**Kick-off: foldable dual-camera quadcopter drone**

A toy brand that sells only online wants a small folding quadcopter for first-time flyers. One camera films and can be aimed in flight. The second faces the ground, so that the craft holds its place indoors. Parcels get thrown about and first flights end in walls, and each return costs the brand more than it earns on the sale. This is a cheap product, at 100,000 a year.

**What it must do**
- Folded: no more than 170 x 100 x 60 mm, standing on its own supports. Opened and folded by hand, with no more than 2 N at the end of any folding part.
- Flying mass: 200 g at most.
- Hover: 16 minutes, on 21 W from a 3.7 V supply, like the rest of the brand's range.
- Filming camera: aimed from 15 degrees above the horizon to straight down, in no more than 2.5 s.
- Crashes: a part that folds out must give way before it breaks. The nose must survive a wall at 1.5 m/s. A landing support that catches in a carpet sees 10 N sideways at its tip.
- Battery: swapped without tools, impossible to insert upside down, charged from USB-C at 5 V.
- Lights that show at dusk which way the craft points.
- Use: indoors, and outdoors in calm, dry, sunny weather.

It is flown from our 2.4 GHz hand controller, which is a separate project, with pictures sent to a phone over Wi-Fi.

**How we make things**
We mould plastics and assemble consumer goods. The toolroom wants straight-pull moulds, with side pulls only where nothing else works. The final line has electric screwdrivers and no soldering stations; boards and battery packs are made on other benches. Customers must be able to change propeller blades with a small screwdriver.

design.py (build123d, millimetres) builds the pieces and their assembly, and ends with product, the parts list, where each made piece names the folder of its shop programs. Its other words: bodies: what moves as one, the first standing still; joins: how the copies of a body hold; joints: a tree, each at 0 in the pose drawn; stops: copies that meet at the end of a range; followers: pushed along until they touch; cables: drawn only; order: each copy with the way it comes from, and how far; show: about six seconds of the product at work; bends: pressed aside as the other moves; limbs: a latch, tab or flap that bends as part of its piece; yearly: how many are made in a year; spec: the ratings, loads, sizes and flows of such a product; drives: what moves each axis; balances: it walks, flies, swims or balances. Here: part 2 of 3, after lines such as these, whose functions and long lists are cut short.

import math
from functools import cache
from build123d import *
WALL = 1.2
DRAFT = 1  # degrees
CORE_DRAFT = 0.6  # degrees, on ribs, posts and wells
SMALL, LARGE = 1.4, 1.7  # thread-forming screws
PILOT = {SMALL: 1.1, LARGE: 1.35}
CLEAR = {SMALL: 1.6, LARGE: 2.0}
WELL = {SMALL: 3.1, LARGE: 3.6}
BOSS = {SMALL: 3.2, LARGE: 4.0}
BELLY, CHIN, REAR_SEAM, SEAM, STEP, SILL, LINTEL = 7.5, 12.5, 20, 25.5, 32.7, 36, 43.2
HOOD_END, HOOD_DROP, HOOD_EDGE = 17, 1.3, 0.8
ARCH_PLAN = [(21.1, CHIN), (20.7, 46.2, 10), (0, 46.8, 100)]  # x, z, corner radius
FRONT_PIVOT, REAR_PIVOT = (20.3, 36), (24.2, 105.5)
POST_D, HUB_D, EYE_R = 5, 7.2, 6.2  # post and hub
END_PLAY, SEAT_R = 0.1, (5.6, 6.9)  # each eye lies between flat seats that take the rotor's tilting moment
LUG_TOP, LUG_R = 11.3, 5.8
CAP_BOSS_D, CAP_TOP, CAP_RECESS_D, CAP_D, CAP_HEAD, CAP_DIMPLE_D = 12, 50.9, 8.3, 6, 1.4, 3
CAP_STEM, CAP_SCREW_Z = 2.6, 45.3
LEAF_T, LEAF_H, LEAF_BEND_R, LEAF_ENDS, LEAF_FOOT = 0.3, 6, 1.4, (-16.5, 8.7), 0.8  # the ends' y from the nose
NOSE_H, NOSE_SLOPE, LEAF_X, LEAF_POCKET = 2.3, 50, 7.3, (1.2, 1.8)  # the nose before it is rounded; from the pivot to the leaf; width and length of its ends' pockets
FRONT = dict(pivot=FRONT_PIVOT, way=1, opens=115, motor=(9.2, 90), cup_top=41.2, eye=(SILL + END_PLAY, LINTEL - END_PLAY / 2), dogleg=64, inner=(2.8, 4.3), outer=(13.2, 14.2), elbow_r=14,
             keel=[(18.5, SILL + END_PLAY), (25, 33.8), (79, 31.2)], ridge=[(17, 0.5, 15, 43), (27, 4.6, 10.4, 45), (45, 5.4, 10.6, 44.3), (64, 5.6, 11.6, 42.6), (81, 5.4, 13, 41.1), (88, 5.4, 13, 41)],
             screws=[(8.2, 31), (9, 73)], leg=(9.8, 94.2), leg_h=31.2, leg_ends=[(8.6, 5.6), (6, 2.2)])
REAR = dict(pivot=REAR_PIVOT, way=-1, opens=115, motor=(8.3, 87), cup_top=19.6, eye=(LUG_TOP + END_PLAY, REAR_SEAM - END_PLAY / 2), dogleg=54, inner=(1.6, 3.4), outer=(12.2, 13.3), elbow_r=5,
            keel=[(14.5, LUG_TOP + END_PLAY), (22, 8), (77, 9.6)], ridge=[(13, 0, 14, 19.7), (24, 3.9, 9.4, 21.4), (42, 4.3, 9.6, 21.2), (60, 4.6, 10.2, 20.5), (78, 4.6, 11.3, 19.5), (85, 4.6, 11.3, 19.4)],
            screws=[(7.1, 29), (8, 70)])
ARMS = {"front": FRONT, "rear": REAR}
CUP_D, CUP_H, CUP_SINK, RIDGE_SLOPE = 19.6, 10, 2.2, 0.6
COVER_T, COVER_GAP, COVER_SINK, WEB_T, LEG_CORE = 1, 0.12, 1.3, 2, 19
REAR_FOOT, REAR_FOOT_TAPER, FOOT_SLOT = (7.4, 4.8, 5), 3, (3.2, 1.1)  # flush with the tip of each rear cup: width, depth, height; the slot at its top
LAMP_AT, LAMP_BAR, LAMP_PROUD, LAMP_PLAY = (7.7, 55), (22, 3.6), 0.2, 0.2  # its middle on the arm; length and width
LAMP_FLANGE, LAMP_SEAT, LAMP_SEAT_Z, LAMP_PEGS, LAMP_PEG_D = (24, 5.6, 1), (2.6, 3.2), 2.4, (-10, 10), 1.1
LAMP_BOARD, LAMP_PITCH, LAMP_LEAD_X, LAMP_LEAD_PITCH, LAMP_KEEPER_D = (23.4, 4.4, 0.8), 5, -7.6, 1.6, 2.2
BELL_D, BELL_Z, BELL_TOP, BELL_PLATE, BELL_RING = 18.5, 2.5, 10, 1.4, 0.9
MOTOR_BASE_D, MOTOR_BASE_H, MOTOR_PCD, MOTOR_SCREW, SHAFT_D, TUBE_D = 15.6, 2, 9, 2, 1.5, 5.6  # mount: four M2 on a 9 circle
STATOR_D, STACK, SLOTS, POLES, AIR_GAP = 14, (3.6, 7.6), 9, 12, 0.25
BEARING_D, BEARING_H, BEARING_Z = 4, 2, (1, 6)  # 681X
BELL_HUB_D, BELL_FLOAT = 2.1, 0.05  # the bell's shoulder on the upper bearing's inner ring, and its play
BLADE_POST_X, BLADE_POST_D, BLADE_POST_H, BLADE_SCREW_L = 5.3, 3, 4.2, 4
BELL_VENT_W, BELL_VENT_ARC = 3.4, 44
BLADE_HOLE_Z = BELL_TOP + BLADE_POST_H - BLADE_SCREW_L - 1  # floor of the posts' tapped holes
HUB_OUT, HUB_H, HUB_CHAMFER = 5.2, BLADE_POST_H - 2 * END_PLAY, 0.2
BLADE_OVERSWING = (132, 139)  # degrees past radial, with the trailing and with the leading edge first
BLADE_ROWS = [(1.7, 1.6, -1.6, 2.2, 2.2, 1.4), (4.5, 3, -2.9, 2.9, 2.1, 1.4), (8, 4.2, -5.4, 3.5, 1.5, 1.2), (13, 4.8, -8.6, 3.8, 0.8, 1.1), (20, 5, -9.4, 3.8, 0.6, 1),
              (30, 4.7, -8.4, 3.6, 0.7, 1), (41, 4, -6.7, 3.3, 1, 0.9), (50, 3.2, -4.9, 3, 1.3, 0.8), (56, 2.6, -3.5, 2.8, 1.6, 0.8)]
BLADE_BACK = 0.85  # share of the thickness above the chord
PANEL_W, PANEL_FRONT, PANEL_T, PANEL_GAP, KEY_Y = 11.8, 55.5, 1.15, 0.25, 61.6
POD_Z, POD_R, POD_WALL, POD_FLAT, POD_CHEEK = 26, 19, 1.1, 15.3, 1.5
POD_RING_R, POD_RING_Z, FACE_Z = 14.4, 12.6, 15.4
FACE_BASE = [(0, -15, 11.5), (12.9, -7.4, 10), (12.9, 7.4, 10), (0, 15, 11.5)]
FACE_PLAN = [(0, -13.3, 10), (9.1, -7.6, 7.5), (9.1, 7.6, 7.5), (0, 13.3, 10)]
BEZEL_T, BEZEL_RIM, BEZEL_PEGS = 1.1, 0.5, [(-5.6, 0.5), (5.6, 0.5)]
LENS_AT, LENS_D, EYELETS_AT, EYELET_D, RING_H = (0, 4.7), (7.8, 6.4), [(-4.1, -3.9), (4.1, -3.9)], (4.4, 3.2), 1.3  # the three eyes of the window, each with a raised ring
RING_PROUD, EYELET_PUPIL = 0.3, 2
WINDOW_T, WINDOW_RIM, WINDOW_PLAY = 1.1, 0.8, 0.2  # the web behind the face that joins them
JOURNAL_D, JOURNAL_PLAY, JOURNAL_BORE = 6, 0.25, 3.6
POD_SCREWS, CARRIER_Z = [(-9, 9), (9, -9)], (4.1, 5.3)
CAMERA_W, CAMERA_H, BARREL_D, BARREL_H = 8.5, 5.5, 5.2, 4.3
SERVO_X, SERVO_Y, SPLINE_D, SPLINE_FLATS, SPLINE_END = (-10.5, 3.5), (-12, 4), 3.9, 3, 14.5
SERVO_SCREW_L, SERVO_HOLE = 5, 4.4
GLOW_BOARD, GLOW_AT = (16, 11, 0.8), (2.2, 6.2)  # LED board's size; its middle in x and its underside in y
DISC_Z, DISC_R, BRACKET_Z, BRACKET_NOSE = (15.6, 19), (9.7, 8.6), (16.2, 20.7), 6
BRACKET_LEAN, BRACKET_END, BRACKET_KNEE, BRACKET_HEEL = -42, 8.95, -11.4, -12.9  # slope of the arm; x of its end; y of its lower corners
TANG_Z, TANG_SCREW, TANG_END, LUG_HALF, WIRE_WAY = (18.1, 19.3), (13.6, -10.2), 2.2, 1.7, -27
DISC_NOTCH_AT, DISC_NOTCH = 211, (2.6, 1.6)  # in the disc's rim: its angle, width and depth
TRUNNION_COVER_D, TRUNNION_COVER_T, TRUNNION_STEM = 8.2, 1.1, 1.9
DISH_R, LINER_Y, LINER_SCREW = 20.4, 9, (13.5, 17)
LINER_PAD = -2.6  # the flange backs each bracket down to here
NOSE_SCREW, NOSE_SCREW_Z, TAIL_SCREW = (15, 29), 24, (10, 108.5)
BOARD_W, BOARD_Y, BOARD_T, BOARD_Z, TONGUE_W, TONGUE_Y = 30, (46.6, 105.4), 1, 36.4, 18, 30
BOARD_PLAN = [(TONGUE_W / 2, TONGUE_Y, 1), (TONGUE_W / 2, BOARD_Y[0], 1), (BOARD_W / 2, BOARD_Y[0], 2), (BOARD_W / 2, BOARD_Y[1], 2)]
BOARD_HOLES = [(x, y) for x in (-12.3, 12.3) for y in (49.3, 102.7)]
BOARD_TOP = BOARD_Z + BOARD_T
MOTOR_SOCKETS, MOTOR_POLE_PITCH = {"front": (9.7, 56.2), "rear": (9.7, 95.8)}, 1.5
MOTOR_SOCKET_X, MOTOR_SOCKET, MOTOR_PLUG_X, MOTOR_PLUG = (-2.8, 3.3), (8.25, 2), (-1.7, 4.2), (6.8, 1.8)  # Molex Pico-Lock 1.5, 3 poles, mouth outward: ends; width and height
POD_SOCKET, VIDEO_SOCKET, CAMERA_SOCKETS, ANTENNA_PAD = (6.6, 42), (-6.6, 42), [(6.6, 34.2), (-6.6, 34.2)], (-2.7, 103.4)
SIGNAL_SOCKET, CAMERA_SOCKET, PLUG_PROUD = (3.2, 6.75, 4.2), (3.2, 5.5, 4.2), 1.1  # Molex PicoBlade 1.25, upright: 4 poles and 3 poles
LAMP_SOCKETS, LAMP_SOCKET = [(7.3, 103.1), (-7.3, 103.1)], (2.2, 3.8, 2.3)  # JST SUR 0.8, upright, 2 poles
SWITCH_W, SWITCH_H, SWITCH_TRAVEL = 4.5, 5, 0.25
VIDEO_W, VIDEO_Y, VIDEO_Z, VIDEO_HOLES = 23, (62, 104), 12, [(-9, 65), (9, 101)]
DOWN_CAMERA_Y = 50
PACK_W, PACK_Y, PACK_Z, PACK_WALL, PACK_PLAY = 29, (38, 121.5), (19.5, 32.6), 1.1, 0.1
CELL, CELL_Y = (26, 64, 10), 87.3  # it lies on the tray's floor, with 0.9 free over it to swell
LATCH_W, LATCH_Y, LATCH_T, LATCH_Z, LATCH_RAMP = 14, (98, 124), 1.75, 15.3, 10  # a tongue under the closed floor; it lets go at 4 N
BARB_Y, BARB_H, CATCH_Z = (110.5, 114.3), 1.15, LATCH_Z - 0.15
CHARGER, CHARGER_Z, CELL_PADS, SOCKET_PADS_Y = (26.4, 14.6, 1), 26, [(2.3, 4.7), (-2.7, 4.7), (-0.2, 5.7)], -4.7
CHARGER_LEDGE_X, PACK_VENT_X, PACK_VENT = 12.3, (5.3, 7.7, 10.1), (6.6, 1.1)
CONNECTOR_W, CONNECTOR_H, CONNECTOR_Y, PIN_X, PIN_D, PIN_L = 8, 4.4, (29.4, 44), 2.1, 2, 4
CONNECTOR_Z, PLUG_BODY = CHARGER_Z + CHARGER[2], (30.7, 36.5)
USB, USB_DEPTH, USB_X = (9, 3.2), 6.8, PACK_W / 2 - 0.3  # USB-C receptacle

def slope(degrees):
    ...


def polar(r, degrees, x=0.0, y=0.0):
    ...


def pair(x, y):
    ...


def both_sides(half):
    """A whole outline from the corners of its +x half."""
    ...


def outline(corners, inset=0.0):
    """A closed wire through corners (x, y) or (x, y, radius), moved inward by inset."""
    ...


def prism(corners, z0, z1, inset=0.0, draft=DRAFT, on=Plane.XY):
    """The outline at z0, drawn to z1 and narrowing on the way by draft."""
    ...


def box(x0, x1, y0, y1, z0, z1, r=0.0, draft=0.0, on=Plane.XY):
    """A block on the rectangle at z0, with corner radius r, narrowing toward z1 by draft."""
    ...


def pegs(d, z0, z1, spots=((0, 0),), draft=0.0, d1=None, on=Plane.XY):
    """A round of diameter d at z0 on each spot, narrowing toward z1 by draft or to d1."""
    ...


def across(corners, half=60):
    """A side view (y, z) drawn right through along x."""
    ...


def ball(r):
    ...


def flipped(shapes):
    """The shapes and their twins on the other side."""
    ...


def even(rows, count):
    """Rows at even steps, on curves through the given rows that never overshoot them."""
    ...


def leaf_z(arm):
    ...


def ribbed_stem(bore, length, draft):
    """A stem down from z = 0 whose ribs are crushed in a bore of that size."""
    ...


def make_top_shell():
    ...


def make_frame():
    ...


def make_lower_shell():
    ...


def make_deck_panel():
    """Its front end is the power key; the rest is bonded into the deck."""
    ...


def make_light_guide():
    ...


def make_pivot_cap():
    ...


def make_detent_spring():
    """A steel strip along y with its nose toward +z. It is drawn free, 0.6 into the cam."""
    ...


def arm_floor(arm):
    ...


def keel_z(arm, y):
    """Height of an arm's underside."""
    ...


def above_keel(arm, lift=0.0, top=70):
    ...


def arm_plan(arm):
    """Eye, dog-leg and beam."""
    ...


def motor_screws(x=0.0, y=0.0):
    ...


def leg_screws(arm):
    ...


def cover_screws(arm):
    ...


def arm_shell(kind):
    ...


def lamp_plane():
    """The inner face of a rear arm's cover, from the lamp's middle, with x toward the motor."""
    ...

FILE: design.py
def make_lamp_bar():
    """It drops into the cover's slot and carries the lamp's board on two seats."""
    spots, (length, width) = [(x, 0) for x in LAMP_PEGS], LAMP_SEAT
    with BuildPart() as bar:
        with BuildSketch():
            SlotOverall(*LAMP_BAR)
        extrude(amount=-COVER_T - LAMP_PROUD)
        fillet(bar.edges().group_by(Axis.Z)[0], 0.3)
        # flange, seats and pegs
        with BuildSketch():
            RectangleRounded(*LAMP_FLANGE[:2], 1.5)
        extrude(amount=LAMP_FLANGE[2])
        add([box(x - length / 2, x + length / 2, -width / 2, width / 2, LAMP_FLANGE[2], LAMP_SEAT_Z, 0.5, DRAFT) for x in LAMP_PEGS])
        add(pegs(LAMP_PEG_D, LAMP_SEAT_Z, LAMP_SEAT_Z + LAMP_BOARD[2] - 0.1, spots, 5))
    return bar.part


def cover_seat(arm, spot):
    """Height at which a cover screw's head bears."""
    return round(keel_z(arm, spot[1]) + COVER_SINK, 1)


def leg(arm, length, inset=0.0):
    """The tapered leg under a front motor's cup, or its core."""
    top, sections = arm["cup_top"] - CUP_H, []
    x, y = arm["leg"]
    for z in (top + COVER_T * bool(inset), top - length):
        t = (top - z) / arm["leg_h"]
        w, d = ((a + (b - a) * t) / 2 for a, b in zip(*arm["leg_ends"]))
        sections.append(Pos(x, y, z) * outline([(-w, -d, 0.8), (w, -d, 0.8), (w, d, 0.8), (-w, d, 0.8)], inset))
    return Solid.make_loft(sections, ruled=True)


def rear_foot(height, inset=0.0, draft=REAR_FOOT_TAPER):
    """A rear foot's outline, drawn up or down from the cup's rim; its outer face carries on the cup's."""
    (x, y), (width, depth, _), rim = REAR["motor"], REAR_FOOT, REAR["cup_top"] - CUP_H
    half = width / 2 - inset
    with BuildPart() as foot:
        add(box(x - half, x + half, y + CUP_D / 2 - depth + inset, y + CUP_D, rim, rim + height, max(1.2 - inset, 0.4), draft))
        add(pegs(CUP_D - 2 * inset, rim, rim + height, [(x, y)], draft), mode=Mode.INTERSECT)
        fillet(foot.edges().filter_by(lambda edge: edge.bounding_box().size.Z > 1).sort_by(Axis.Y)[-2:], max(0.8 - inset, 0.4))
    return foot.part


def foot_room():
    """The core of a rear foot, which rises through the cover's wall, and the slot at the foot's top."""
    (x, y), rim, half, wall = REAR["motor"], REAR["cup_top"] - CUP_H, FOOT_SLOT[0] / 2, COVER_T + 0.1
    return [rear_foot(WALL - REAR_FOOT[2], wall), rear_foot(CUP_H - CUP_SINK, wall, -DRAFT),
            box(x - half, x + half, y + CUP_D / 2 - 2, y + CUP_D / 2 + 1, rim - FOOT_SLOT[1], rim + COVER_T, draft=-3)]


@cache
def arm_cover(kind):
    """The plate that closes an arm from below: with a leg in front, with a foot and the lamp's slot behind."""
    arm, gap = ARMS[kind], WALL + COVER_GAP
    rim = arm["cup_top"] - CUP_H
    (x, y), web = arm["motor"], arm["cup_top"] - CUP_SINK - WEB_T
    with BuildPart() as cover:
        add(prism(arm_plan(arm), arm_floor(arm) - 1, arm["eye"][1], gap + 0.08, 0))
        add(pegs(CUP_D - 2 * gap, rim - 1, rim + 3, [arm["motor"]]))
        add(above_keel(arm), mode=Mode.INTERSECT)
        add([above_keel(arm, COVER_T), *pegs(2 * (EYE_R + 1), arm_floor(arm), arm["eye"][1])], mode=Mode.SUBTRACT)
        # a wall that fits the cup and carries a landing straight to the motor's seat
        outer, foot = CUP_D - 2 * gap - 0.05, rim + COVER_T
        wall = pegs(outer, foot, web, [(x, y)], DRAFT)[0] - pegs(outer - 2.3, foot, web, [(x, y)], -CORE_DRAFT)
        add(wall & box(x - CUP_D, x + CUP_D, y - 3, y + CUP_D, foot, web, draft=DRAFT))
        add(leg(arm, arm["leg_h"]) if arm is FRONT else rear_foot(-REAR_FOOT[2]))
        fillet(cover.edges().group_by(Axis.Z)[0], 0.4)
        add(leg(arm, LEG_CORE, COVER_T) if arm is FRONT else foot_room(), mode=Mode.SUBTRACT)
        if arm is REAR:
            with BuildSketch(lamp_plane()):
                SlotOverall(*(size + LAMP_PLAY for size in LAMP_BAR))
            extrude(amount=2 * COVER_T, dir=(0, 0, 1), both=True, mode=Mode.SUBTRACT)
        for spot in cover_screws(arm):
            seat = cover_seat(arm, spot)
            add(pegs(WELL[SMALL] + 1.9, keel_z(arm, spot[1]) + COVER_T / 2, seat + COVER_T, [spot]))
            add(pegs(WELL[SMALL], seat - 3, seat, [spot]) + pegs(CLEAR[SMALL], seat, seat + COVER_T, [spot]), mode=Mode.SUBTRACT)
    return cover.part


def handed(shape, kind, side):
    """An arm's piece as it lies on the craft: side is 1 on the left and -1 on the right."""
    for plane, wanted in ((Plane.XZ, ARMS[kind]["way"] < 0), (Plane.YZ, side < 0)):
        shape = shape.mirror(plane) if wanted else shape
    return shape


def make_front_arm_left():
    return arm_shell("front")


def make_front_arm_right():
    return handed(arm_shell("front"), "front", -1)


def make_rear_arm_left():
    return handed(arm_shell("rear"), "rear", 1)


def make_rear_arm_right():
    return handed(arm_shell("rear"), "rear", -1)


def make_front_cover_left():
    return arm_cover("front")


def make_front_cover_right():
    return handed(arm_cover("front"), "front", -1)


def make_rear_cover_left():
    return handed(arm_cover("rear"), "rear", 1)


def make_rear_cover_right():
    return handed(arm_cover("rear"), "rear", -1)


# ---------------------------------------------------------------- rotors

def blade_rows():
    return even(BLADE_ROWS, 22)


def aerofoil(x, lead, trail, z_lead, z_trail, thick):
    """A cambered section whose edges are rounded and lie on its chord."""
    edges = []
    for share in (BLADE_BACK, BLADE_BACK - 1):
        points = []
        for k in range(9):
            t = (1 - math.cos(math.pi * k / 8)) / 2
            points.append((x, lead + (trail - lead) * t, z_lead + (z_trail - z_lead) * t + share * thick * math.sin(math.pi * k / 8) ** 0.75 * (1.1 - 0.2 * t)))
        ways = [Vector(0, -0.1, math.copysign(1, share)) * thick / 3, Vector(0, -0.1, -math.copysign(1, share)) * thick / 3]
        edges.append(Edge.make_spline(points, ways, parameters=list(range(9)), scale=False))
    return Wire(edges)


@cache
def make_blade_ccw():
    """Points along +x from its pivot, with the leading edge toward +y."""
    with BuildPart() as blade:
        Cylinder(HUB_OUT / 2, HUB_H, align=(Align.CENTER, Align.CENTER, Align.MIN))
        chamfer(blade.edges().filter_by(GeomType.CIRCLE), HUB_CHAMFER)
        add(Solid.make_loft([aerofoil(*row) for row in blade_rows()]))
        Cylinder(BLADE_POST_D / 2 + 0.1, 4 * HUB_H, mode=Mode.SUBTRACT)
    return blade.part


def make_blade_cw():
    return make_blade_ccw().mirror(Plane.XZ)


def make_motor_base():
    with BuildPart() as base:
        with BuildSketch():
            Circle(MOTOR_BASE_D / 2)
            with PolarLocations(MOTOR_BASE_D / 2 - 0.6, 4):
                Circle(2.9, mode=Mode.SUBTRACT)  # open for air and the leads
            with Locations(motor_screws()):
                Circle(MOTOR_SCREW / 2, mode=Mode.SUBTRACT)
        extrude(amount=MOTOR_BASE_H)
        add(pegs(TUBE_D, 0, BEARING_Z[1] + BEARING_H))
        add(pegs(BEARING_D - 1, 0, BELL_TOP) + pegs(BEARING_D, 0, BEARING_Z[0] + BEARING_H) + pegs(BEARING_D, BEARING_Z[1], BELL_TOP), mode=Mode.SUBTRACT)
    return base.part


def make_motor_stator():
    """Laminated teeth with a coil on each."""
    with BuildPart() as stator:
        with BuildSketch(Plane.XY.offset(STACK[0])):
            Circle(STATOR_D / 2)
            Circle(STATOR_D / 2 - 0.6, mode=Mode.SUBTRACT)
            with PolarLocations(STATOR_D / 2, SLOTS, 180 / SLOTS):
                Rectangle(2, 1.1, mode=Mode.SUBTRACT)
            with PolarLocations(STATOR_D / 3 + 0.3, SLOTS):
                Rectangle(3.4, 1.2)
            Circle(TUBE_D / 2 + 0.8)
            Circle(TUBE_D / 2, mode=Mode.SUBTRACT)
        extrude(amount=STACK[1] - STACK[0])
        coil = box(-1.2, 1.2, STACK[0] - 0.6, STACK[1] + 0.6, TUBE_D / 2 + 1, STATOR_D / 2 - 0.9, 0.9, on=Plane.YZ)
        add([coil.rotate(Axis.Z, k * 360 / SLOTS) for k in range(SLOTS)])
    return stator.part


def make_motor_bearing():
    with BuildPart() as bearing:
        add(pegs(BEARING_D, 0, BEARING_H))
        add(pegs(SHAFT_D + 0.06, 0, BEARING_H), mode=Mode.SUBTRACT)
    return bearing.part


def make_motor_bell():
    """Steel ring, vented top with two blade posts, and the shaft with its shoulder and clip."""
    posts = pair(BLADE_POST_X, 0)
    with BuildPart() as bell:
        add(pegs(BELL_D, BELL_Z, BELL_TOP))
        chamfer(bell.edges().sort_by(Axis.Z)[-1], 0.3)
        add(pegs(BELL_D - 2 * BELL_RING, BELL_Z, BELL_TOP - BELL_PLATE), mode=Mode.SUBTRACT)
        with BuildSketch(Plane.XY.offset(BELL_TOP)):
            for middle in (90, 270):
                SlotArc(Edge.make_circle(BLADE_POST_X, start_angle=middle - BELL_VENT_ARC / 2, end_angle=middle + BELL_VENT_ARC / 2), BELL_VENT_W)
        extrude(amount=BELL_PLATE, dir=(0, 0, -1), mode=Mode.SUBTRACT)
        add(pegs(2.6, BELL_TOP - 0.4, BELL_TOP), mode=Mode.SUBTRACT)
        add(pegs(BLADE_POST_D, BELL_TOP, BELL_TOP + BLADE_POST_H, posts) + pegs(SHAFT_D, 0, BELL_TOP) + pegs(3, BEARING_Z[0] - 0.45, BEARING_Z[0] - 0.05))
        add(pegs(BELL_HUB_D, BEARING_Z[1] + BEARING_H + BELL_FLOAT, BELL_TOP - BELL_PLATE))
        add(pegs(MOTOR_SCREW, BLADE_HOLE_Z, BELL_TOP + BLADE_POST_H, posts), mode=Mode.SUBTRACT)
    return bell.part


def make_motor_magnets():
    with BuildPart() as ring:
        with BuildSketch(Plane.XY.offset(STACK[0] - 0.4)):
            Circle(BELL_D / 2 - BELL_RING)
            Circle(STATOR_D / 2 + AIR_GAP, mode=Mode.SUBTRACT)
            with PolarLocations(STATOR_D / 2 + AIR_GAP, POLES):
                Rectangle(1.6, 0.6, mode=Mode.SUBTRACT)
        extrude(amount=STACK[1] - STACK[0] + 0.8)
    return ring.part


def screw(d, length, head_d, head_h, point=0.0):
    """Cross-recessed pan head on z = 0, shank toward -z."""
    with BuildPart() as part:
        add(pegs(head_d, 0, head_h))
        fillet(part.edges().sort_by(Axis.Z)[-1], head_h / 2)
        add(pegs(d, 0, point - length) + (pegs(d, point - length, -length, d1=d / 5) if point else []))
        arm = head_d * 0.28
        add([box(-a, a, -b, b, head_h, head_h * 0.3) for a, b in ((arm, d / 8), (d / 8, arm))], mode=Mode.SUBTRACT)
    return part.part


def make_tapping_screw(d, length):
    return screw(d, length, round(1.9 * d, 1), round(0.83 * d, 2), 0.8 * d)


def make_motor_screw():
    return screw(MOTOR_SCREW, WEB_T + MOTOR_BASE_H, 4, 1.6)


def make_blade_screw():
    return screw(MOTOR_SCREW, BLADE_SCREW_L, 4.4, 0.6)


def make_servo_screw():
    return screw(1.6, SERVO_SCREW_L, 3.2, 1.3)


# ---------------------------------------------------------------- camera pod

def half_ball(way, inset=0.0, cheek=0.0):
    """The ball's front (1) or back (-1) half with its drafted flats, or the room inside it."""
    past = -way * bool(inset)
    flat = POD_FLAT - cheek + abs(past) * slope(DRAFT)
    return ball(POD_R - inset) & box(-flat, flat, -25, 25, past, way * 25, draft=DRAFT)


def face_boss(inset=0.0, sink=0.0):
    return Solid.make_loft([Pos(0, 0, z - sink) * outline(both_sides(plan), inset) for plan, z in ((FACE_BASE, POD_RING_Z), (FACE_PLAN, FACE_Z))], ruled=True)


def journal_bores():
    return pegs(JOURNAL_D + JOURNAL_PLAY, -POD_R, POD_R, on=Plane.YZ)


def eyes():
    """Place, outer and inner diameter of each ring of the window."""
    return [(LENS_AT, *LENS_D), *((spot, *EYELET_D) for spot in EYELETS_AT)]


def eye_holes(z0, z1, grow=0.0):
    return [pegs(d + WINDOW_PLAY + grow, z0, z1, [spot])[0] for spot, d, _ in eyes()]


def make_pod_front():
    with BuildPart() as half:
        add(half_ball(1))
        split(bisect_by=Plane.XY.offset(POD_RING_Z), keep=Keep.BOTTOM)
        add(pegs(2 * POD_RING_R, POD_RING_Z - 1.5, POD_RING_Z + 0.3, draft=DRAFT))
        fillet(half.edges().sort_by(Axis.Z)[-1], 0.3)
        add(pegs(2 * POD_RING_R - 1.4, POD_RING_Z, POD_RING_Z + 1), mode=Mode.SUBTRACT)
        add(face_boss())
        add([half_ball(1, POD_WALL, POD_CHEEK) & box(-25, 25, -25, 25, -1, POD_RING_Z - POD_WALL), face_boss(0.8, POD_WALL), *journal_bores()], mode=Mode.SUBTRACT)
        add(eye_holes(POD_RING_Z, FACE_Z) + pegs(1.7, POD_RING_Z, FACE_Z, BEZEL_PEGS), mode=Mode.SUBTRACT)
        within = (ball(POD_R - POD_WALL / 2) & box(-25, 25, -25, 25, 0, POD_RING_Z - POD_WALL / 2)) + face_boss(0.4, POD_WALL / 2 + 0.1)
        add([boss & within for boss in pegs(BOSS[SMALL], CARRIER_Z[1], FACE_Z, POD_SCREWS, -CORE_DRAFT)])
        add(pegs(PILOT[SMALL], CARRIER_Z[1], CARRIER_Z[1] + 5, POD_SCREWS), mode=Mode.SUBTRACT)
    return half.part


def make_pod_back():
    with BuildPart() as half:
        add(half_ball(-1))
        add([half_ball(-1, POD_WALL, POD_CHEEK), *journal_bores()], mode=Mode.SUBTRACT)
        # screw wells, and ribs that hold the servo down
        ribs = [box(x - 0.5, x + 0.5, -6, 2, -CARRIER_Z[0], -POD_R, draft=-CORE_DRAFT) for x in (SERVO_X[0] + 3, SERVO_X[1] - 3)]
        add([rib & ball(POD_R - POD_WALL / 2) for rib in ribs + pegs(WELL[SMALL] + 2, CARRIER_Z[0], -POD_R, POD_SCREWS, -CORE_DRAFT)])
        add(pegs(WELL[SMALL] - 0.1, CARRIER_Z[0] - WALL, -POD_R, POD_SCREWS, -CORE_DRAFT) + pegs(CLEAR[SMALL], 0, CARRIER_Z[0], POD_SCREWS), mode=Mode.SUBTRACT)
    return half.part


def make_face_bezel():
    plan = both_sides(FACE_PLAN)
    with BuildPart() as bezel:
        add(prism(plan, 0, BEZEL_T + BEZEL_RIM, 0.5, 4))
        fillet(bezel.edges().group_by(Axis.Z)[-1], 0.3)
        add(prism(plan, BEZEL_T + BEZEL_RIM, BEZEL_T, 1.6, 25), mode=Mode.SUBTRACT)
        add(eye_holes(0, 3), mode=Mode.SUBTRACT)
        add(pegs(1.6, 0, 0.1 - POD_WALL, BEZEL_PEGS))
    return bezel.part


def make_window():
    """One clear moulding whose three ringed eyes stand through the face and the bezel. Its sleeve stands on the camera, which traps it."""
    web, top, foot = FACE_Z - POD_WALL, FACE_Z + RING_H, CARRIER_Z[1] + CAMERA_H + 0.05
    pane = top - RING_PROUD
    with BuildPart() as window:
        with BuildSketch(Plane.XY.offset(web)):
            for spot, d, _ in eyes():
                with Locations(spot):
                    Circle(d / 2 + WINDOW_RIM)
            Polygon(*(spot for spot, _, _ in eyes()), align=None)
        extrude(amount=-WINDOW_T)
        for spot, outer, inner in eyes():
            add(pegs(outer, web, top, [spot], DRAFT))
            add(pegs(inner, top, pane, [spot], 20), mode=Mode.SUBTRACT)
        chamfer(window.edges().group_by(Axis.Z)[-1], 0.1)
        add(pegs(LENS_D[0], web - WINDOW_T, foot, [LENS_AT], DRAFT))
        add(pegs(BARREL_D + 0.3, foot, pane - WINDOW_T, [LENS_AT], CORE_DRAFT) + pegs(EYELET_PUPIL, web - WINDOW_T, pane - WINDOW_T, EYELETS_AT, DRAFT), mode=Mode.SUBTRACT)
    return window.part


def make_camera_carrier():
    """Holds the camera in front, and the servo and the LED board behind."""
    back, front = CARRIER_Z
    (x0, x1), (y0, y1), half = SERVO_X, SERVO_Y, CAMERA_W / 2 + 0.05
    plan = [(x0 - 1.3, y0 + 1, 1), (x0 + 1, y0 - 1.3, 1), (x1, y0 - 1.3, 3), (11, y0 - 0.2, 3), (12, -5.5, 1), (half + 2, -5.5, 1), (half + 2, 11.4, 1), (x0 - 1.3, 11.4, 2.5)]
    with BuildPart() as carrier:
        add(prism(plan, back, front, draft=0))
        add(box(-half - WALL, half + WALL, LENS_AT[1] - half - WALL, LENS_AT[1] + half + WALL, front, front + 2.5, 0.8))
        add(box(-half, half, LENS_AT[1] - half, LENS_AT[1] + half, front, front + 2.5), mode=Mode.SUBTRACT)
        play, reach, (near, far) = 0.05, WALL + 0.05, (GLOW_AT[1], GLOW_AT[1] + GLOW_BOARD[2])
        walls = [(x0 + 2, x1 + reach, y1 + play, near - play), (x1 + play, x1 + reach, y0 + 2, y1 + reach), (x0 + 2, x1 - 1, y0 - reach, y0 - play), (x0 - reach, x0 - play, y0 + 2, -4.5), (-5, 5, far + play, far + reach)]
        add([box(*wall, back, back - 2) for wall in walls])
        add(pegs(CLEAR[SMALL], back, front, POD_SCREWS), mode=Mode.SUBTRACT)
    return carrier.part


def make_camera():
    """Camera module, looking along +z."""
    with BuildPart() as camera:
        add(box(-CAMERA_W / 2, CAMERA_W / 2, -CAMERA_W / 2, CAMERA_W / 2, 0, CAMERA_H, 0.6))
        add(pegs(BARREL_D, CAMERA_H, CAMERA_H + BARREL_H))
        add(pegs(BARREL_D - 1, CAMERA_H + BARREL_H, CAMERA_H + BARREL_H - 0.9, d1=1.6), mode=Mode.SUBTRACT)
    return camera.part


def spline(grow, start, end):
    """The servo's output with its two flats, along z."""
    return pegs(SPLINE_D + grow, start, end)[0] & box(-3, 3, -(SPLINE_FLATS + grow) / 2, (SPLINE_FLATS + grow) / 2, start, end)


def make_servo_case():
    with BuildPart() as case:
        add(box(*SERVO_Y, -CARRIER_Z[0], CARRIER_Z[0], *SERVO_X, 0.8, on=Plane.YZ))
        add(pegs(SPLINE_D + 0.1, SERVO_X[0], SERVO_X[0] + 2.5, on=Plane.YZ), mode=Mode.SUBTRACT)
    return case.part


def make_servo_output():
    with BuildPart() as output:
        add(pegs(SPLINE_D, -SERVO_X[0] - 2.45, -SERVO_X[0] + 0.5) + [spline(0, -SERVO_X[0] + 0.5, SPLINE_END)])
        add(pegs(1.6, SPLINE_END, SPLINE_END - SERVO_HOLE), mode=Mode.SUBTRACT)
    return output.part


def make_glow_board():
    with BuildPart() as board:
        with BuildSketch():
            RectangleRounded(*GLOW_BOARD[:2], 1)
        extrude(amount=GLOW_BOARD[2])
    return board.part


def bracket_plan():
    upper, lower = (polar(BRACKET_NOSE * math.sqrt(2), BRACKET_LEAN + turn) for turn in (135, -135))
    return [(BRACKET_END, upper[1] + (BRACKET_END - upper[0]) * slope(BRACKET_LEAN), 1.5), (*upper, BRACKET_NOSE), (*lower, BRACKET_NOSE),
            (lower[0] + (BRACKET_KNEE - lower[1]) / slope(BRACKET_LEAN), BRACKET_KNEE, 3), (BRACKET_END, BRACKET_HEEL, 1.5)]


def wire_notch():
    return prism([(0, -1.1), (13, -2.1), (13, 1.3), (0, 1.3)], BRACKET_Z[1] - WALL, 10, draft=-CORE_DRAFT).rotate(Axis.Z, WIRE_WAY)


def disc_notch():
    half = DISC_NOTCH[0] / 2
    return box(DISC_R[1] - 2, DISC_R[0] + 1, -half, half, DISC_Z[0] - 0.1, DISC_Z[0] + DISC_NOTCH[1], draft=10).rotate(Axis.Z, DISC_NOTCH_AT)


def bracket_body(inset, z0):
    """Disc and arm of a trunnion bracket from z0 up, or the room inside them."""
    lean = (DISC_R[0] - DISC_R[1]) / (DISC_Z[1] - DISC_Z[0])
    disc = pegs(2 * (DISC_R[0] + (DISC_Z[0] - z0) * lean - inset), z0, DISC_Z[1] - inset, d1=2 * (DISC_R[1] - inset * (1 - lean)))
    return [*disc, prism(bracket_plan(), BRACKET_Z[0] - (DISC_Z[0] - z0) * 2, BRACKET_Z[1] - inset, inset)]


def tang_channel():
    """The room for the liner's lug between the flanges of a bracket's tang."""
    y, half = TANG_SCREW[1], LUG_HALF + 0.05
    return box(BRACKET_END, 30, y - half, y + half, TANG_Z[0], DISC_Z[0] - 1, draft=-DRAFT)


@cache
def bracket(driven):
    (x, y), half = TANG_SCREW, LUG_HALF + 1.3
    bodies = [body.fillet(0.4, body.faces().sort_by(Axis.Z)[-1].edges()) for body in bracket_body(0, DISC_Z[0])]
    with BuildPart() as part:
        add(bodies)
        add([*bracket_body(WALL, DISC_Z[0] - 1), disc_notch()], mode=Mode.SUBTRACT)
        # tang, journal and the wires' way
        add(box(BRACKET_END - WALL + 0.2, x + TANG_END, y - half, y + half, BRACKET_Z[0], TANG_Z[1], draft=DRAFT) - tang_channel())
        add(pegs(CLEAR[SMALL], *TANG_Z, [TANG_SCREW]), mode=Mode.SUBTRACT)
        add(pegs(JOURNAL_D - 0.05, -SERVO_X[0] + 0.8 if driven else POD_FLAT - 2.5, BRACKET_Z[1] - WALL / 2, draft=-CORE_DRAFT))
        chamfer(part.edges().sort_by(Axis.Z)[0], 0.3)
        if driven:
            add([spline(0.06, -SERVO_X[0], SPLINE_END), *pegs(1.8, SPLINE_END, BRACKET_Z[1]), *pegs(JOURNAL_BORE, SPLINE_END + WALL, BRACKET_Z[1])], mode=Mode.SUBTRACT)
        else:
            add([*pegs(JOURNAL_BORE, 10, BRACKET_Z[1]), wire_notch()], mode=Mode.SUBTRACT)
    return part.part


def make_bracket_left():
    return bracket(False)


def make_bracket_right():
    return bracket(True).mirror(Plane.YZ)


def make_trunnion_cover():
    with BuildPart() as cover:
        add(pegs(TRUNNION_COVER_D, 0, TRUNNION_COVER_T, draft=5))
        fillet(cover.edges().sort_by(Axis.Z)[-1], 0.35)
        add(ribbed_stem(JOURNAL_BORE, TRUNNION_STEM, CORE_DRAFT))
    return cover.part


def liner_plan():
    return both_sides([(x, z - POD_Z, *r) for x, z, *r in ARCH_PLAN])


def make_nose_liner():
    """The dish behind the pod, drawn about the pod's centre with z forward."""
    wells, (depth, y), low = pair(*LINER_SCREW), TANG_SCREW, CHIN - POD_Z + 0.2
    with BuildPart() as liner:
        add(ball(DISH_R + WALL) & box(-25, 25, low, 25, -LINER_Y, -25, draft=CORE_DRAFT))
        add(prism(liner_plan(), -LINER_Y, -LINER_Y - WALL, 0.2, 0))
        add(pegs(WELL[SMALL] + 2, -LINER_Y, -LINER_Y - 2 * WALL, wells))
        add(flipped([box(POD_FLAT + 0.3, 25, low - 1, LINER_PAD, -25, 0, draft=0)]), mode=Mode.SUBTRACT)
        add(flipped([box(11.5, TANG_Z[0], y - LUG_HALF, y + LUG_HALF, -LINER_Y - WALL + 0.1, -depth - TANG_END, draft=CORE_DRAFT)]))  # lugs for the brackets
        add(ball(DISH_R), mode=Mode.SUBTRACT)
        add(pegs(WELL[SMALL], 0, -LINER_Y - WALL, wells) + pegs(CLEAR[SMALL], 0, -HOOD_END, wells), mode=Mode.SUBTRACT)
        add(flipped(pegs(PILOT[SMALL], TANG_Z[0] + 1, TANG_Z[0] - 4.6, [(y, -depth)], on=Plane.YZ)), mode=Mode.SUBTRACT)
    return liner.part

# ---------------------------------------------------------------- battery and electrics

def pack_plan():
    return [(x, y, 2) for x, y in ((-PACK_W / 2, PACK_Y[0]), (PACK_W / 2, PACK_Y[0]), (PACK_W / 2, PACK_Y[1]), (-PACK_W / 2, PACK_Y[1]))]


def charger_y():
    return PACK_Y[0] + PACK_WALL + 0.2 + CHARGER[1] / 2


def pack_notches(top):
    half, y = CONNECTOR_W / 2 + 0.1, charger_y()
    return [box(-half, half, PACK_Y[0] - 1, PACK_Y[0] + 2, CONNECTOR_Z - 0.1, top, draft=-CORE_DRAFT),
            box(PACK_W / 2 - 2, PACK_W / 2 + 1, y - USB[0] / 2 - 0.1, y + USB[0] / 2 + 0.1, CONNECTOR_Z - 0.1, top, draft=-CORE_DRAFT)]


def pack_vents(z):
    """Slots under and over the charger."""
    (length, width), y = PACK_VENT, charger_y() - 2
    return [box(x - width / 2, x + width / 2, y - length / 2, y + length / 2, z, z + PACK_WALL, width / 2) for x in PACK_VENT_X]


def latch_gap(end=LATCH_Y[1] + 1):
    """Side view of the room between the floor and the latch; it opens aft with draft."""
    root, rise = LATCH_Y[0], slope(CORE_DRAFT)
    upper, lower = PACK_Z[0] - (PACK_Y[1] - root) * rise - 0.05, LATCH_Z + LATCH_T
    return [(root, lower, 0.9), (end, lower - (end - root) * rise), (end, upper + (end - root) * rise), (root, upper, 0.9)]


def make_battery_tray():
    low, rim, half, (root, tip) = PACK_Z[0], PACK_Z[1] - PACK_WALL, LATCH_W / 2, LATCH_Y
    floor, partition = low + PACK_WALL, charger_y() + CHARGER[1] / 2 + 0.15
    with BuildPart() as tray:
        add(prism(pack_plan(), rim, low, 0, CORE_DRAFT))
        chamfer(tray.edges().group_by(Axis.Z)[0], 0.4)
        add([prism(pack_plan(), rim, floor, PACK_WALL, CORE_DRAFT), *pack_notches(rim + 1), *pack_vents(low)], mode=Mode.SUBTRACT)
        # the board lies on four ledges, boxed in by the walls and by a partition before the cell's pouch
        for y0, y1 in ((PACK_Y[0] + 0.6, PACK_Y[0] + 3), (partition - 1.8, partition + 0.5)):
            add(flipped([box(CHARGER_LEDGE_X, PACK_W / 2 - 0.6, y0, y1, floor, CHARGER_Z, draft=CORE_DRAFT)]))
        add(box(-PACK_W / 2 + 0.6, PACK_W / 2 - 0.6, partition - 0.05, partition + 1.1, floor, CONNECTOR_Z - 0.1, draft=CORE_DRAFT))
        # latch: a tongue with a barb and a finger ridge, on a root with two ramps. It also keeps the pack from going in the wrong way up
        add(box(-half, half, root - 1.6, PACK_Y[1] - 0.6, low, LATCH_Z, draft=CORE_DRAFT))
        inner = half - (low - LATCH_Z) * slope(CORE_DRAFT)
        add(box(-inner, inner, PACK_Y[1] - 2, tip, LATCH_Z, LATCH_Z + LATCH_T, draft=-CORE_DRAFT))
        add(across(latch_gap(), half + 1), mode=Mode.SUBTRACT)
        ramp = across([(root - LATCH_RAMP, low), (root - 1.6, LATCH_Z), (root - 1, LATCH_Z), (root - 1, low)])
        add(flipped([ramp & box(half - WALL, half, root - LATCH_RAMP - 1, root, low, LATCH_Z - 1, draft=CORE_DRAFT)]))
        add(across([(BARB_Y[0], LATCH_Z), (BARB_Y[1] - 0.5, LATCH_Z - BARB_H), (BARB_Y[1], LATCH_Z - BARB_H), (BARB_Y[1], LATCH_Z)], inner))
        add(box(-inner, inner, tip - WALL, tip, LATCH_Z, LATCH_Z - 0.6))
        fillet(tray.edges().group_by(Axis.Y)[-1].sort_by(Axis.Z)[0], 0.5)
    return tray.part


def make_battery_lid():
    rim, inner = PACK_Z[1] - PACK_WALL, PACK_W / 2 - PACK_WALL - 0.1
    with BuildPart() as lid:
        add(prism(pack_plan(), rim, PACK_Z[1], draft=0))
        chamfer(lid.edges().group_by(Axis.Z)[-1], 0.3)
        add(pack_vents(rim), mode=Mode.SUBTRACT)
        add(box(-inner + 1, inner - 1, PACK_Y[1] - 2 * PACK_WALL - 0.1, PACK_Y[1] - PACK_WALL - 0.1, rim, rim - 0.8))  # locates the lid in the tray
        add(box(-inner, PACK_WALL - inner, PACK_Y[0] + 3, PACK_Y[0] + 12, rim, rim - 1.5))
        add(box(inner - 0.1, PACK_W / 2 - 0.1, charger_y() - USB[0] / 2, charger_y() + USB[0] / 2, rim, CONNECTOR_Z + USB[1] + 0.1))  # closes the notch over the USB socket
    return lid.part


def make_cell():
    with BuildPart() as cell:
        Box(*CELL, align=(Align.CENTER, Align.CENTER, Align.MIN))
        fillet(cell.edges().filter_by(Axis.Y), 1.5)
    return cell.part


def make_pack_board():
    """Protects and charges the cell."""
    with BuildPart() as board:
        with BuildSketch():
            RectangleRounded(*CHARGER[:2], 1)
        extrude(amount=CHARGER[2])
    return board.part


def make_usb_socket():
    """USB-C receptacle with its mouth at x = 0."""
    w, h = USB
    with BuildPart() as socket:
        add(box(-w / 2, w / 2, 0, h, -USB_DEPTH, 0, 1.2, on=Plane.YZ))
        add(box(-4.17, 4.17, h / 2 - 1.28, h / 2 + 1.28, -6.2, 0, 1, on=Plane.YZ), mode=Mode.SUBTRACT)  # USB-C: 8.34 x 2.56
        add(box(-3.35, 3.35, h / 2 - 0.35, h / 2 + 0.35, -6.2, -1.7, on=Plane.YZ))
    return socket.part


def make_battery_socket():
    with BuildPart() as socket:
        add(box(-CONNECTOR_W / 2, CONNECTOR_W / 2, PACK_Y[0], CONNECTOR_Y[1], 0, CONNECTOR_H))
        poles = pair(PIN_X, CONNECTOR_H / 2)
        add(pegs(PIN_D + 0.04, -PACK_Y[0], -PACK_Y[0] - PIN_L - 0.5, poles, on=Plane.XZ) + pegs(PIN_D + 0.8, -PACK_Y[0], -PACK_Y[0] - 0.4, poles, 45, on=Plane.XZ), mode=Mode.SUBTRACT)
    return socket.part


def make_battery_plug():
    """Right-angle header that hangs under the main board's tongue."""
    with BuildPart() as plug:
        add([box(-CONNECTOR_W / 2, CONNECTOR_W / 2, *PLUG_BODY, 0, BOARD_Z - CONNECTOR_Z), box(-CONNECTOR_W / 2 + 0.8, CONNECTOR_W / 2 - 0.8, PLUG_BODY[1], PACK_Y[0] - 0.1, 0, CONNECTOR_H)])
        add(pegs(PIN_D, -PACK_Y[0] + 0.1, -PACK_Y[0] - PIN_L, pair(PIN_X, CONNECTOR_H / 2), on=Plane.XZ))
        chamfer(plug.edges().group_by(Axis.Y)[-1], 0.4)
    return plug.part


def make_main_board():
    with BuildPart() as board:
        with BuildSketch():
            add(Face(outline(both_sides(BOARD_PLAN))))
            with Locations(BOARD_HOLES):
                Circle(CLEAR[SMALL] / 2, mode=Mode.SUBTRACT)
        extrude(amount=BOARD_T)
    return board.part


def make_socket(size):
    w, length, h = size
    with BuildPart() as socket:
        add(box(-w / 2, w / 2, -length / 2, length / 2, 0, h))
        add([box(-w / 2 + 0.5, w / 2 - 0.5, -length / 2 + 0.5, length / 2 - 0.5, 0.8, h), box(0, w / 2, -0.6, 0.6, 1.6, h)], mode=Mode.SUBTRACT)  # with a keyway
    return socket.part


def make_plug(size):
    w, length, h = size
    with BuildPart() as plug:
        add([box(-w / 2 + 0.48, w / 2 - 0.48, -length / 2 + 0.48, length / 2 - 0.48, 0.8, h + PLUG_PROUD), box(0, w / 2, -0.55, 0.55, 1.7, h + PLUG_PROUD)])
    return plug.part


def make_motor_socket():
    (w, h), half = MOTOR_SOCKET, MOTOR_PLUG[0] / 2 - 0.02
    with BuildPart() as socket:
        add(box(*MOTOR_SOCKET_X, -w / 2, w / 2, 0, h))
        add(box(MOTOR_PLUG_X[0], MOTOR_SOCKET_X[1], -half, half, 0.27, h - 0.27), mode=Mode.SUBTRACT)
    return socket.part


def make_motor_plug():
    (w, h), top = MOTOR_PLUG, MOTOR_SOCKET[1]
    with BuildPart() as plug:
        add(box(-w / 2, w / 2, top - h, top, MOTOR_SOCKET_X[1], MOTOR_PLUG_X[1], 0.4, on=Plane.YZ))
        add(box(MOTOR_PLUG_X[0], MOTOR_SOCKET_X[1], -w / 2, w / 2, 0.25, top - 0.25))
    return plug.part


def make_power_switch():
    with BuildPart() as switch:
        Box(SWITCH_W, SWITCH_W, 3, align=(Align.CENTER, Align.CENTER, Align.MIN))
        add(pegs(2.5, 3, 1.5 - SWITCH_TRAVEL), mode=Mode.SUBTRACT)
    return switch.part


def make_switch_button():
    with BuildPart() as button:
        add(pegs(2.4, 1.5, SWITCH_H))
    return button.part


def make_video_board():
    y0, y1 = VIDEO_Y
    with BuildPart() as board:
        add(box(-VIDEO_W / 2, VIDEO_W / 2, y0, y1, 0, 1, 1.5))
        add([box(-8, 8, y0 + 20, y1 - 6, 1, 3), box(-4, 4, y0 + 9, y0 + 17, 1, 2), *(box(x - 1.7, x + 1.7, y0, y0 + 3.5, 1, 3) for x in (-4.4, 0, 4.4))])  # radio can, processor, sockets
        add(pegs(CLEAR[SMALL], 0, 1, VIDEO_HOLES), mode=Mode.SUBTRACT)
    return board.part


def make_lamp_board():
    with BuildPart() as board:
        with BuildSketch():
            RectangleRounded(*LAMP_BOARD[:2], 1)
            with Locations([(x, 0) for x in LAMP_PEGS]):
                Circle(LAMP_PEG_D / 2 + 0.05, mode=Mode.SUBTRACT)
        extrude(amount=LAMP_BOARD[2])
    return board.part


# ---------------------------------------------------------------- where the pieces lie

CORNERS = [("front", 1), ("front", -1), ("rear", 1), ("rear", -1)]
CLOCKWISE, ANTICLOCKWISE = [CORNERS[0], CORNERS[3]], [CORNERS[1], CORNERS[2]]
BELL_TURN = {("front", 1): 0, ("front", -1): 0, ("rear", 1): 38, ("rear", -1): 5}
BLADE_TURN = {("front", 1): (-96.5, -94), ("front", -1): (-87.5, -84), ("rear", 1): (98, 93.5), ("rear", -1): (89.5, 87)}  # of the blades on the +x and the -x post
UPSIDE_DOWN = Rot(180, 0, 0)
POD = Pos(0, 0, POD_Z) * Rot(90, 0, 0)
TRUNNION = {side: Pos(0, 0, POD_Z) * Plane((0, 0, 0), (0, side, 0), (side, 0, 0)).location for side in (1, -1)}


def on_arm(corner, x, y, z):
    """A point of an arm, on the craft."""
    arm, side = ARMS[corner[0]], corner[1]
    return side * (arm["pivot"][0] + x), arm["pivot"][1] + arm["way"] * y, z


def motor_at(corner):
    arm = ARMS[corner[0]]
    return Pos(*on_arm(corner, *arm["motor"], arm["cup_top"] - CUP_SINK))


def bell_at(corner):
    return motor_at(corner) * Rot(0, 0, BELL_TURN[corner])


def blades_at(corner):
    return [bell_at(corner) * Pos(x, 0, BELL_TOP + END_PLAY) * Rot(0, 0, turn - BELL_TURN[corner]) for x, turn in zip((BLADE_POST_X, -BLADE_POST_X), BLADE_TURN[corner])]


def lamp_at(corner):
    plane = lamp_plane()
    return Plane(on_arm(corner, *plane.origin), *((0, REAR["way"] * way.Y, way.Z) for way in (plane.x_dir, plane.z_dir))).location


def lamp_board_at(corner):
    return lamp_at(corner) * Pos(0, 0, LAMP_SEAT_Z + LAMP_BOARD[2]) * UPSIDE_DOWN


def leaf_at(corner):
    arm = ARMS[corner[0]]
    return Pos(*on_arm(corner, -LEAF_X, 0, leaf_z(arm) + LEAF_H / 2)) * Rot(0, 90 * corner[1], 0)


def socket_at(corner):
    x, y = MOTOR_SOCKETS[corner[0]]
    return Pos(corner[1] * x, y, BOARD_TOP) * Rot(0, 0, 90 - 90 * corner[1])


def upright_at(x, y):
    return Pos(x, y, BOARD_TOP) * Rot(0, 0, 180 * (x > 0))


if __name__ == "__main__":
    base, stator, bearing, bell, magnets = make_motor_base(), make_motor_stator(), make_motor_bearing(), make_motor_bell(), make_motor_magnets()
    blade_cw, blade_ccw, blade_screw, motor_screw = make_blade_cw(), make_blade_ccw(), make_blade_screw(), make_motor_screw()
    short_screw, small_screw, liner_screw = (make_tapping_screw(SMALL, length) for length in (4, 5, 6))
    shell_screw, front_pivot_screw, rear_pivot_screw = (make_tapping_screw(LARGE, length) for length in (6, 8, 16))
    leaf, cap, cover = make_detent_spring(), make_pivot_cap(), make_trunnion_cover()
    lamp_bar, lamp_board, lamp_socket, lamp_plug = make_lamp_bar(), make_lamp_board(), make_socket(LAMP_SOCKET), make_plug(LAMP_SOCKET)
    camera, camera_socket, camera_plug = make_camera(), make_socket(CAMERA_SOCKET), make_plug(CAMERA_SOCKET)
    motor_socket, motor_plug, signal_socket, signal_plug = make_motor_socket(), make_motor_plug(), make_socket(SIGNAL_SOCKET), make_plug(SIGNAL_SOCKET)
    assembly = Compound(children=[
        Location((0, 0, 0)) * make_lower_shell(),  # Lower shell-1
        Location((0, 0, 0)) * make_frame(),  # Frame-1
        Location((0, 0, 0)) * make_top_shell(),  # Top shell-1
        Location((0, 0, 0)) * make_deck_panel(),  # Deck panel-1
        Location((0, 0, 0)) * make_light_guide(),  # Light guide-1
        *[Pos(x, y, CAP_TOP - CAP_HEAD) * cap for x, y in pair(*FRONT_PIVOT)],  # Pivot cap
        *[Pos(x, y, CAP_SCREW_Z) * front_pivot_screw for x, y in pair(*FRONT_PIVOT)],  # Front pivot screw
        *[Pos(x, y, LUG_TOP - 2) * UPSIDE_DOWN * rear_pivot_screw for x, y in pair(*REAR_PIVOT)],  # Rear pivot screw
        *[Pos(x, y, z - WALL) * UPSIDE_DOWN * shell_screw for spot, z in ((NOSE_SCREW, NOSE_SCREW_Z), (TAIL_SCREW, SILL)) for x, y in pair(*spot)],  # Shell screw
        *[leaf_at(corner) * leaf for corner in CORNERS],  # Detent spring
        Pos(*on_arm(CORNERS[0], 0, 0, 0)) * make_front_arm_left(),  # Front arm left-1
        Pos(*on_arm(CORNERS[1], 0, 0, 0)) * make_front_arm_right(),  # Front arm right-1
        Pos(*on_arm(CORNERS[2], 0, 0, 0)) * make_rear_arm_left(),  # Rear arm left-1
        Pos(*on_arm(CORNERS[3], 0, 0, 0)) * make_rear_arm_right(),  # Rear arm right-1
        Pos(*on_arm(CORNERS[0], 0, 0, 0)) * make_front_cover_left(),  # Front cover left-1
        Pos(*on_arm(CORNERS[1], 0, 0, 0)) * make_front_cover_right(),  # Front cover right-1
        Pos(*on_arm(CORNERS[2], 0, 0, 0)) * make_rear_cover_left(),  # Rear cover left-1
        Pos(*on_arm(CORNERS[3], 0, 0, 0)) * make_rear_cover_right(),  # Rear cover right-1
        *[Pos(*on_arm(c, *spot, cover_seat(ARMS[c[0]], spot))) * UPSIDE_DOWN * small_screw for c in CORNERS for spot in ARMS[c[0]]["screws"]],  # Cover screw
        *[Pos(*on_arm(c, *spot, cover_seat(FRONT, spot))) * UPSIDE_DOWN * small_screw for c in CORNERS[:2] for spot in leg_screws(FRONT)],  # Leg screw
        *[lamp_at(corner) * lamp_bar for corner in CORNERS[2:]],  # Lamp bar
        *[lamp_board_at(corner) * lamp_board for corner in CORNERS[2:]],  # Lamp board
        *[motor_at(corner) * base for corner in CORNERS],  # Motor base
        *[motor_at(corner) * stator for corner in CORNERS],  # Motor stator
        *[motor_at(corner) * Pos(0, 0, z) * bearing for corner in CORNERS for z in BEARING_Z],  # Motor bearing
        *[bell_at(corner) * bell for corner in CORNERS],  # Motor bell
        *[bell_at(corner) * magnets for corner in CORNERS],  # Motor magnets
        *[motor_at(corner) * Pos(x, y, -WEB_T) * UPSIDE_DOWN * motor_screw for corner in CORNERS for x, y in motor_screws()],  # Motor screw
        *[place * blade_cw for corner in CLOCKWISE for place in blades_at(corner)],  # Blade CW
        *[place * blade_ccw for corner in ANTICLOCKWISE for place in blades_at(corner)],  # Blade CCW
        *[bell_at(corner) * Pos(x, y, BELL_TOP + BLADE_POST_H) * blade_screw for corner in CORNERS for x, y in pair(BLADE_POST_X, 0)],  # Blade screw
        POD * make_nose_liner(),  # Nose liner-1
        *[POD * Pos(x, y, -LINER_Y - WALL) * liner_screw for x, y in pair(*LINER_SCREW)],  # Liner screw
        TRUNNION[1] * make_bracket_left(),  # Bracket left-1
        TRUNNION[-1] * make_bracket_right(),  # Bracket right-1
        *[TRUNNION[side] * Pos(side * TANG_SCREW[0], TANG_SCREW[1], TANG_Z[1]) * small_screw for side in (1, -1)],  # Bracket screw
        *[TRUNNION[side] * Pos(0, 0, BRACKET_Z[1]) * cover for side in (1, -1)],  # Trunnion cover
        POD * make_pod_front(),  # Pod front-1
        POD * make_pod_back(),  # Pod back-1
        *[POD * Pos(x, y, CARRIER_Z[0] - WALL) * UPSIDE_DOWN * liner_screw for x, y in POD_SCREWS],  # Pod screw
        POD * Pos(0, 0, FACE_Z) * make_face_bezel(),  # Face bezel-1
        POD * make_window(),  # Window-1
        POD * make_camera_carrier(),  # Camera carrier-1
        POD * Pos(*LENS_AT, CARRIER_Z[1]) * camera,  # Front camera-1
        POD * make_servo_case(),  # Servo case-1
        TRUNNION[-1] * make_servo_output(),  # Servo output-1
        TRUNNION[-1] * Pos(0, 0, SPLINE_END + WALL) * make_servo_screw(),  # Servo screw-1
        POD * Pos(*GLOW_AT, CARRIER_Z[0] - GLOW_BOARD[1] / 2) * Rot(-90, 0, 0) * make_glow_board(),  # Glow board-1
        Pos(0, 0, BOARD_Z) * make_main_board(),  # Main board-1
        *[Pos(x, y, z) * short_screw for spots, z in ((BOARD_HOLES, BOARD_TOP), (VIDEO_HOLES, VIDEO_Z + 1)) for x, y in spots],  # Board screw
        Pos(0, KEY_Y, BOARD_TOP) * make_power_switch(),  # Power switch-1
        Pos(0, KEY_Y, BOARD_TOP) * make_switch_button(),  # Switch button-1
        *[socket_at(corner) * motor_socket for corner in CORNERS],  # Motor socket
        *[socket_at(corner) * motor_plug for corner in CORNERS],  # Motor plug
        *[upright_at(*spot) * signal_socket for spot in (POD_SOCKET, VIDEO_SOCKET)],  # Signal socket
        *[upright_at(*spot) * signal_plug for spot in (POD_SOCKET, VIDEO_SOCKET)],  # Signal plug
        *[upright_at(*spot) * camera_socket for spot in CAMERA_SOCKETS],  # Camera socket
        *[upright_at(*spot) * camera_plug for spot in CAMERA_SOCKETS],  # Camera plug
        *[Pos(x, y, BOARD_TOP) * Rot(0, 0, 90) * lamp_socket for x, y in LAMP_SOCKETS],  # Lamp socket
        *[Pos(x, y, BOARD_TOP) * Rot(0, 0, 90) * lamp_plug for x, y in LAMP_SOCKETS],  # Lamp plug
        Pos(0, 0, VIDEO_Z) * make_video_board(),  # Video board-1
        Pos(0, DOWN_CAMERA_Y, BELLY + 0.5 + BARREL_H + CAMERA_H) * UPSIDE_DOWN * camera,  # Downward camera-1
        Pos(0, 0, CONNECTOR_Z) * make_battery_plug(),  # Battery plug-1
        Location((0, 0, 0)) * make_battery_tray(),  # Battery tray-1
        Location((0, 0, 0)) * make_battery_lid(),  # Battery lid-1
        Pos(0, CELL_Y, PACK_Z[0] + PACK_WALL) * make_cell(),  # Cell-1
        Pos(0, charger_y(), CHARGER_Z) * make_pack_board(),  # Pack board-1
        Pos(USB_X, charger_y(), CONNECTOR_Z) * make_usb_socket(),  # USB socket-1
        Pos(0, 0, CONNECTOR_Z) * make_battery_socket(),  # Battery socket-1
    ])

# ---------------------------------------------------------------- the product

GREY, BLACK = "#a6a8ab plastic", "#151517 plastic"
MOTOR = "brushless outrunner motor 1404, 3500 KV, 3.7 V, 3 A, shaft 1.5, bell with two blade posts"
SWITCH = "tact switch 4.5 x 4.5 x 5, SMD, 2.5 N, 12 V 50 mA"
SERVO = "micro servo 2 g, 3.7 V, plastic gears 300:1, 0.03 N m"


def made(name, material, finish, **more):
    return {name: {"folder": name.lower().replace(" ", "_"), "material": material, "finish": finish, **more}}


def bought(name, what, material, finish, grams, **more):
    return {name: {"bought": what, "material": material, "finish": finish, "grams": grams, **more}}


def tapped(d, pitch, spots, z0, z1):
    return [{"male": False, "d": d, "pitch": pitch, "from": [x, y, z0], "to": [x, y, z1]} for x, y in spots]


def copies(name, *numbers):
    return [f"{name}-{n}" for n in numbers]


def title(corner):
    return f"{corner[0]} {'left' if corner[1] > 0 else 'right'}"


def arm_copy(corner, piece="arm"):
    return f"{corner[0].capitalize()} {piece} {title(corner).split()[1]}-1"


def blade_copies(corner):
    hand, group = ("Blade CW", CLOCKWISE) if corner in CLOCKWISE else ("Blade CCW", ANTICLOCKWISE)
    return copies(hand, 2 * group.index(corner) + 1, 2 * group.index(corner) + 2)


def nth(name, corner, each=1):
    """The copies of a piece that belong to one arm."""
    first = CORNERS.index(corner) * each + 1
    return copies(name, *range(first, first + each))


def motor_copies(corner):
    return nth("Motor base", corner) + nth("Motor stator", corner) + nth("Motor bearing", corner, 2), nth("Motor bell", corner) + nth("Motor magnets", corner)


def opening(corner):
    """Degrees about z from folded to open."""
    arm = ARMS[corner[0]]
    return -arm["opens"] * arm["way"] * corner[1]


def blade_opening(corner, k):
    """Degrees about z from stowed to radial."""
    return (BELL_TURN[corner] + 180 * k - BLADE_TURN[corner][k] + 180) % 360 - 180


def blade_swing(corner, k):
    """A blade's whole swing: on past radial until one of its edges meets the other blade's hub."""
    turn = blade_opening(corner, k)
    return turn + math.copysign(BLADE_OVERSWING[(turn < 0) == (corner in CLOCKWISE)], turn)


def blade_steps(corner):
    """The lower of two stowed blades goes on first."""
    blades = blade_copies(corner)[::1 if (corner in CLOCKWISE) == (corner[0] == "front") else -1]
    return [{"put": put, "from": UP, "travel": 12} for put in (blades[1:], blades[:1], nth("Blade screw", corner, 2))]


def lamp_copies(corner):
    return [f"{name}-{CORNERS[2:].index(corner) + 1}" for name in ("Lamp bar", "Lamp board")] if corner[0] == "rear" else []


def cover_screw_copies(corner):
    return nth("Cover screw", corner, 2) + (nth("Leg screw", corner, 2) if corner[0] == "front" else [])


PIECES = {}
for piece in ("Lower shell", "Frame", "Top shell", "Deck panel", "Pivot cap", "Bracket left", "Bracket right", "Trunnion cover", "Battery tray", "Battery lid",
              *(arm_copy(c, "cover")[:-2] for c in CORNERS)):
    PIECES |= made(piece, "ABS", GREY)  # a UV-stabilised grade
for piece in [arm_copy(c)[:-2] for c in CORNERS]:
    PIECES |= made(piece, "PC", GREY)  # UV-stabilised too; a pull at a leg may put 44 MPa on the eye
for piece in ("Nose liner", "Face bezel", "Camera carrier"):
    PIECES |= made(piece, "ABS", BLACK)
PIECES |= {
    **made("Pod front", "PC", "#0c0c0e plastic"), **made("Pod back", "PC", "#0c0c0e plastic"),
    **made("Light guide", "PC", "#b9bcbe plastic"), **made("Detent spring", "stainless spring steel 301", "steel", flexible=True),
    **made("Blade CW", "PA6", "#47484b plastic"), **made("Blade CCW", "PA6", "#47484b plastic"),  # diagonal rotors turn alike, so there are two hands
    **made("Window", "PC", "clear"), **made("Lamp bar", "PC", "clear"),
    **made("Main board", "FR4", "blue"), **made("Glow board", "FR4", "white"), **made("Lamp board", "FR4", "white"), **made("Pack board", "FR4", "green"),
    **bought("Motor base", MOTOR, "aluminium 7075", "black anodised", 0.8, threads=tapped(MOTOR_SCREW, 0.4, motor_screws(), 0, MOTOR_BASE_H)),
    **bought("Motor stator", MOTOR, "copper on silicon steel", "copper", 3),
    **bought("Motor bearing", MOTOR, "bearing steel", "steel", 0.12),
    **bought("Motor bell", MOTOR, "aluminium and steel", "chrome", 2.6, threads=tapped(MOTOR_SCREW, 0.4, pair(BLADE_POST_X, 0), BELL_TOP + BLADE_POST_H, BLADE_HOLE_Z)),
    **bought("Motor magnets", MOTOR, "bonded NdFeB", "dark grey", 1.3),
    **bought("Servo case", SERVO, "PC", "black plastic", 2),
    **bought("Servo output", SERVO, "acetal", "white plastic", 0.1, threads=tapped(1.6, 0.35, [(0, 0)], SPLINE_END, SPLINE_END - SERVO_HOLE)),
    **bought("Front camera", "camera module 720p, 3.3 V, with three-core lead", "plastic and glass", "black plastic", 0.7),
    **bought("Downward camera", "optical-flow camera module VGA, 3.3 V, with flat lead", "plastic and glass", "black plastic", 0.7),
    **bought("Video board", "Wi-Fi video and optical-flow module for two cameras, 3.7 V 1.2 W", "FR4", "green", 4),
    **bought("Power switch", SWITCH, "plastic and steel", "steel", 0.12), **bought("Switch button", SWITCH, "PA66", "black plastic", 0.03),
    **bought("Motor socket", "Molex Pico-Lock 504050-0391 board socket, 3 poles, 1.5 pitch, 3.5 A", "PA9T", "black plastic", 0.1),
    **bought("Motor plug", "Molex Pico-Lock 504051-0301 latching crimp plug, 3 poles, 3.5 A with 24 AWG", "PA66", "black plastic", 0.08),
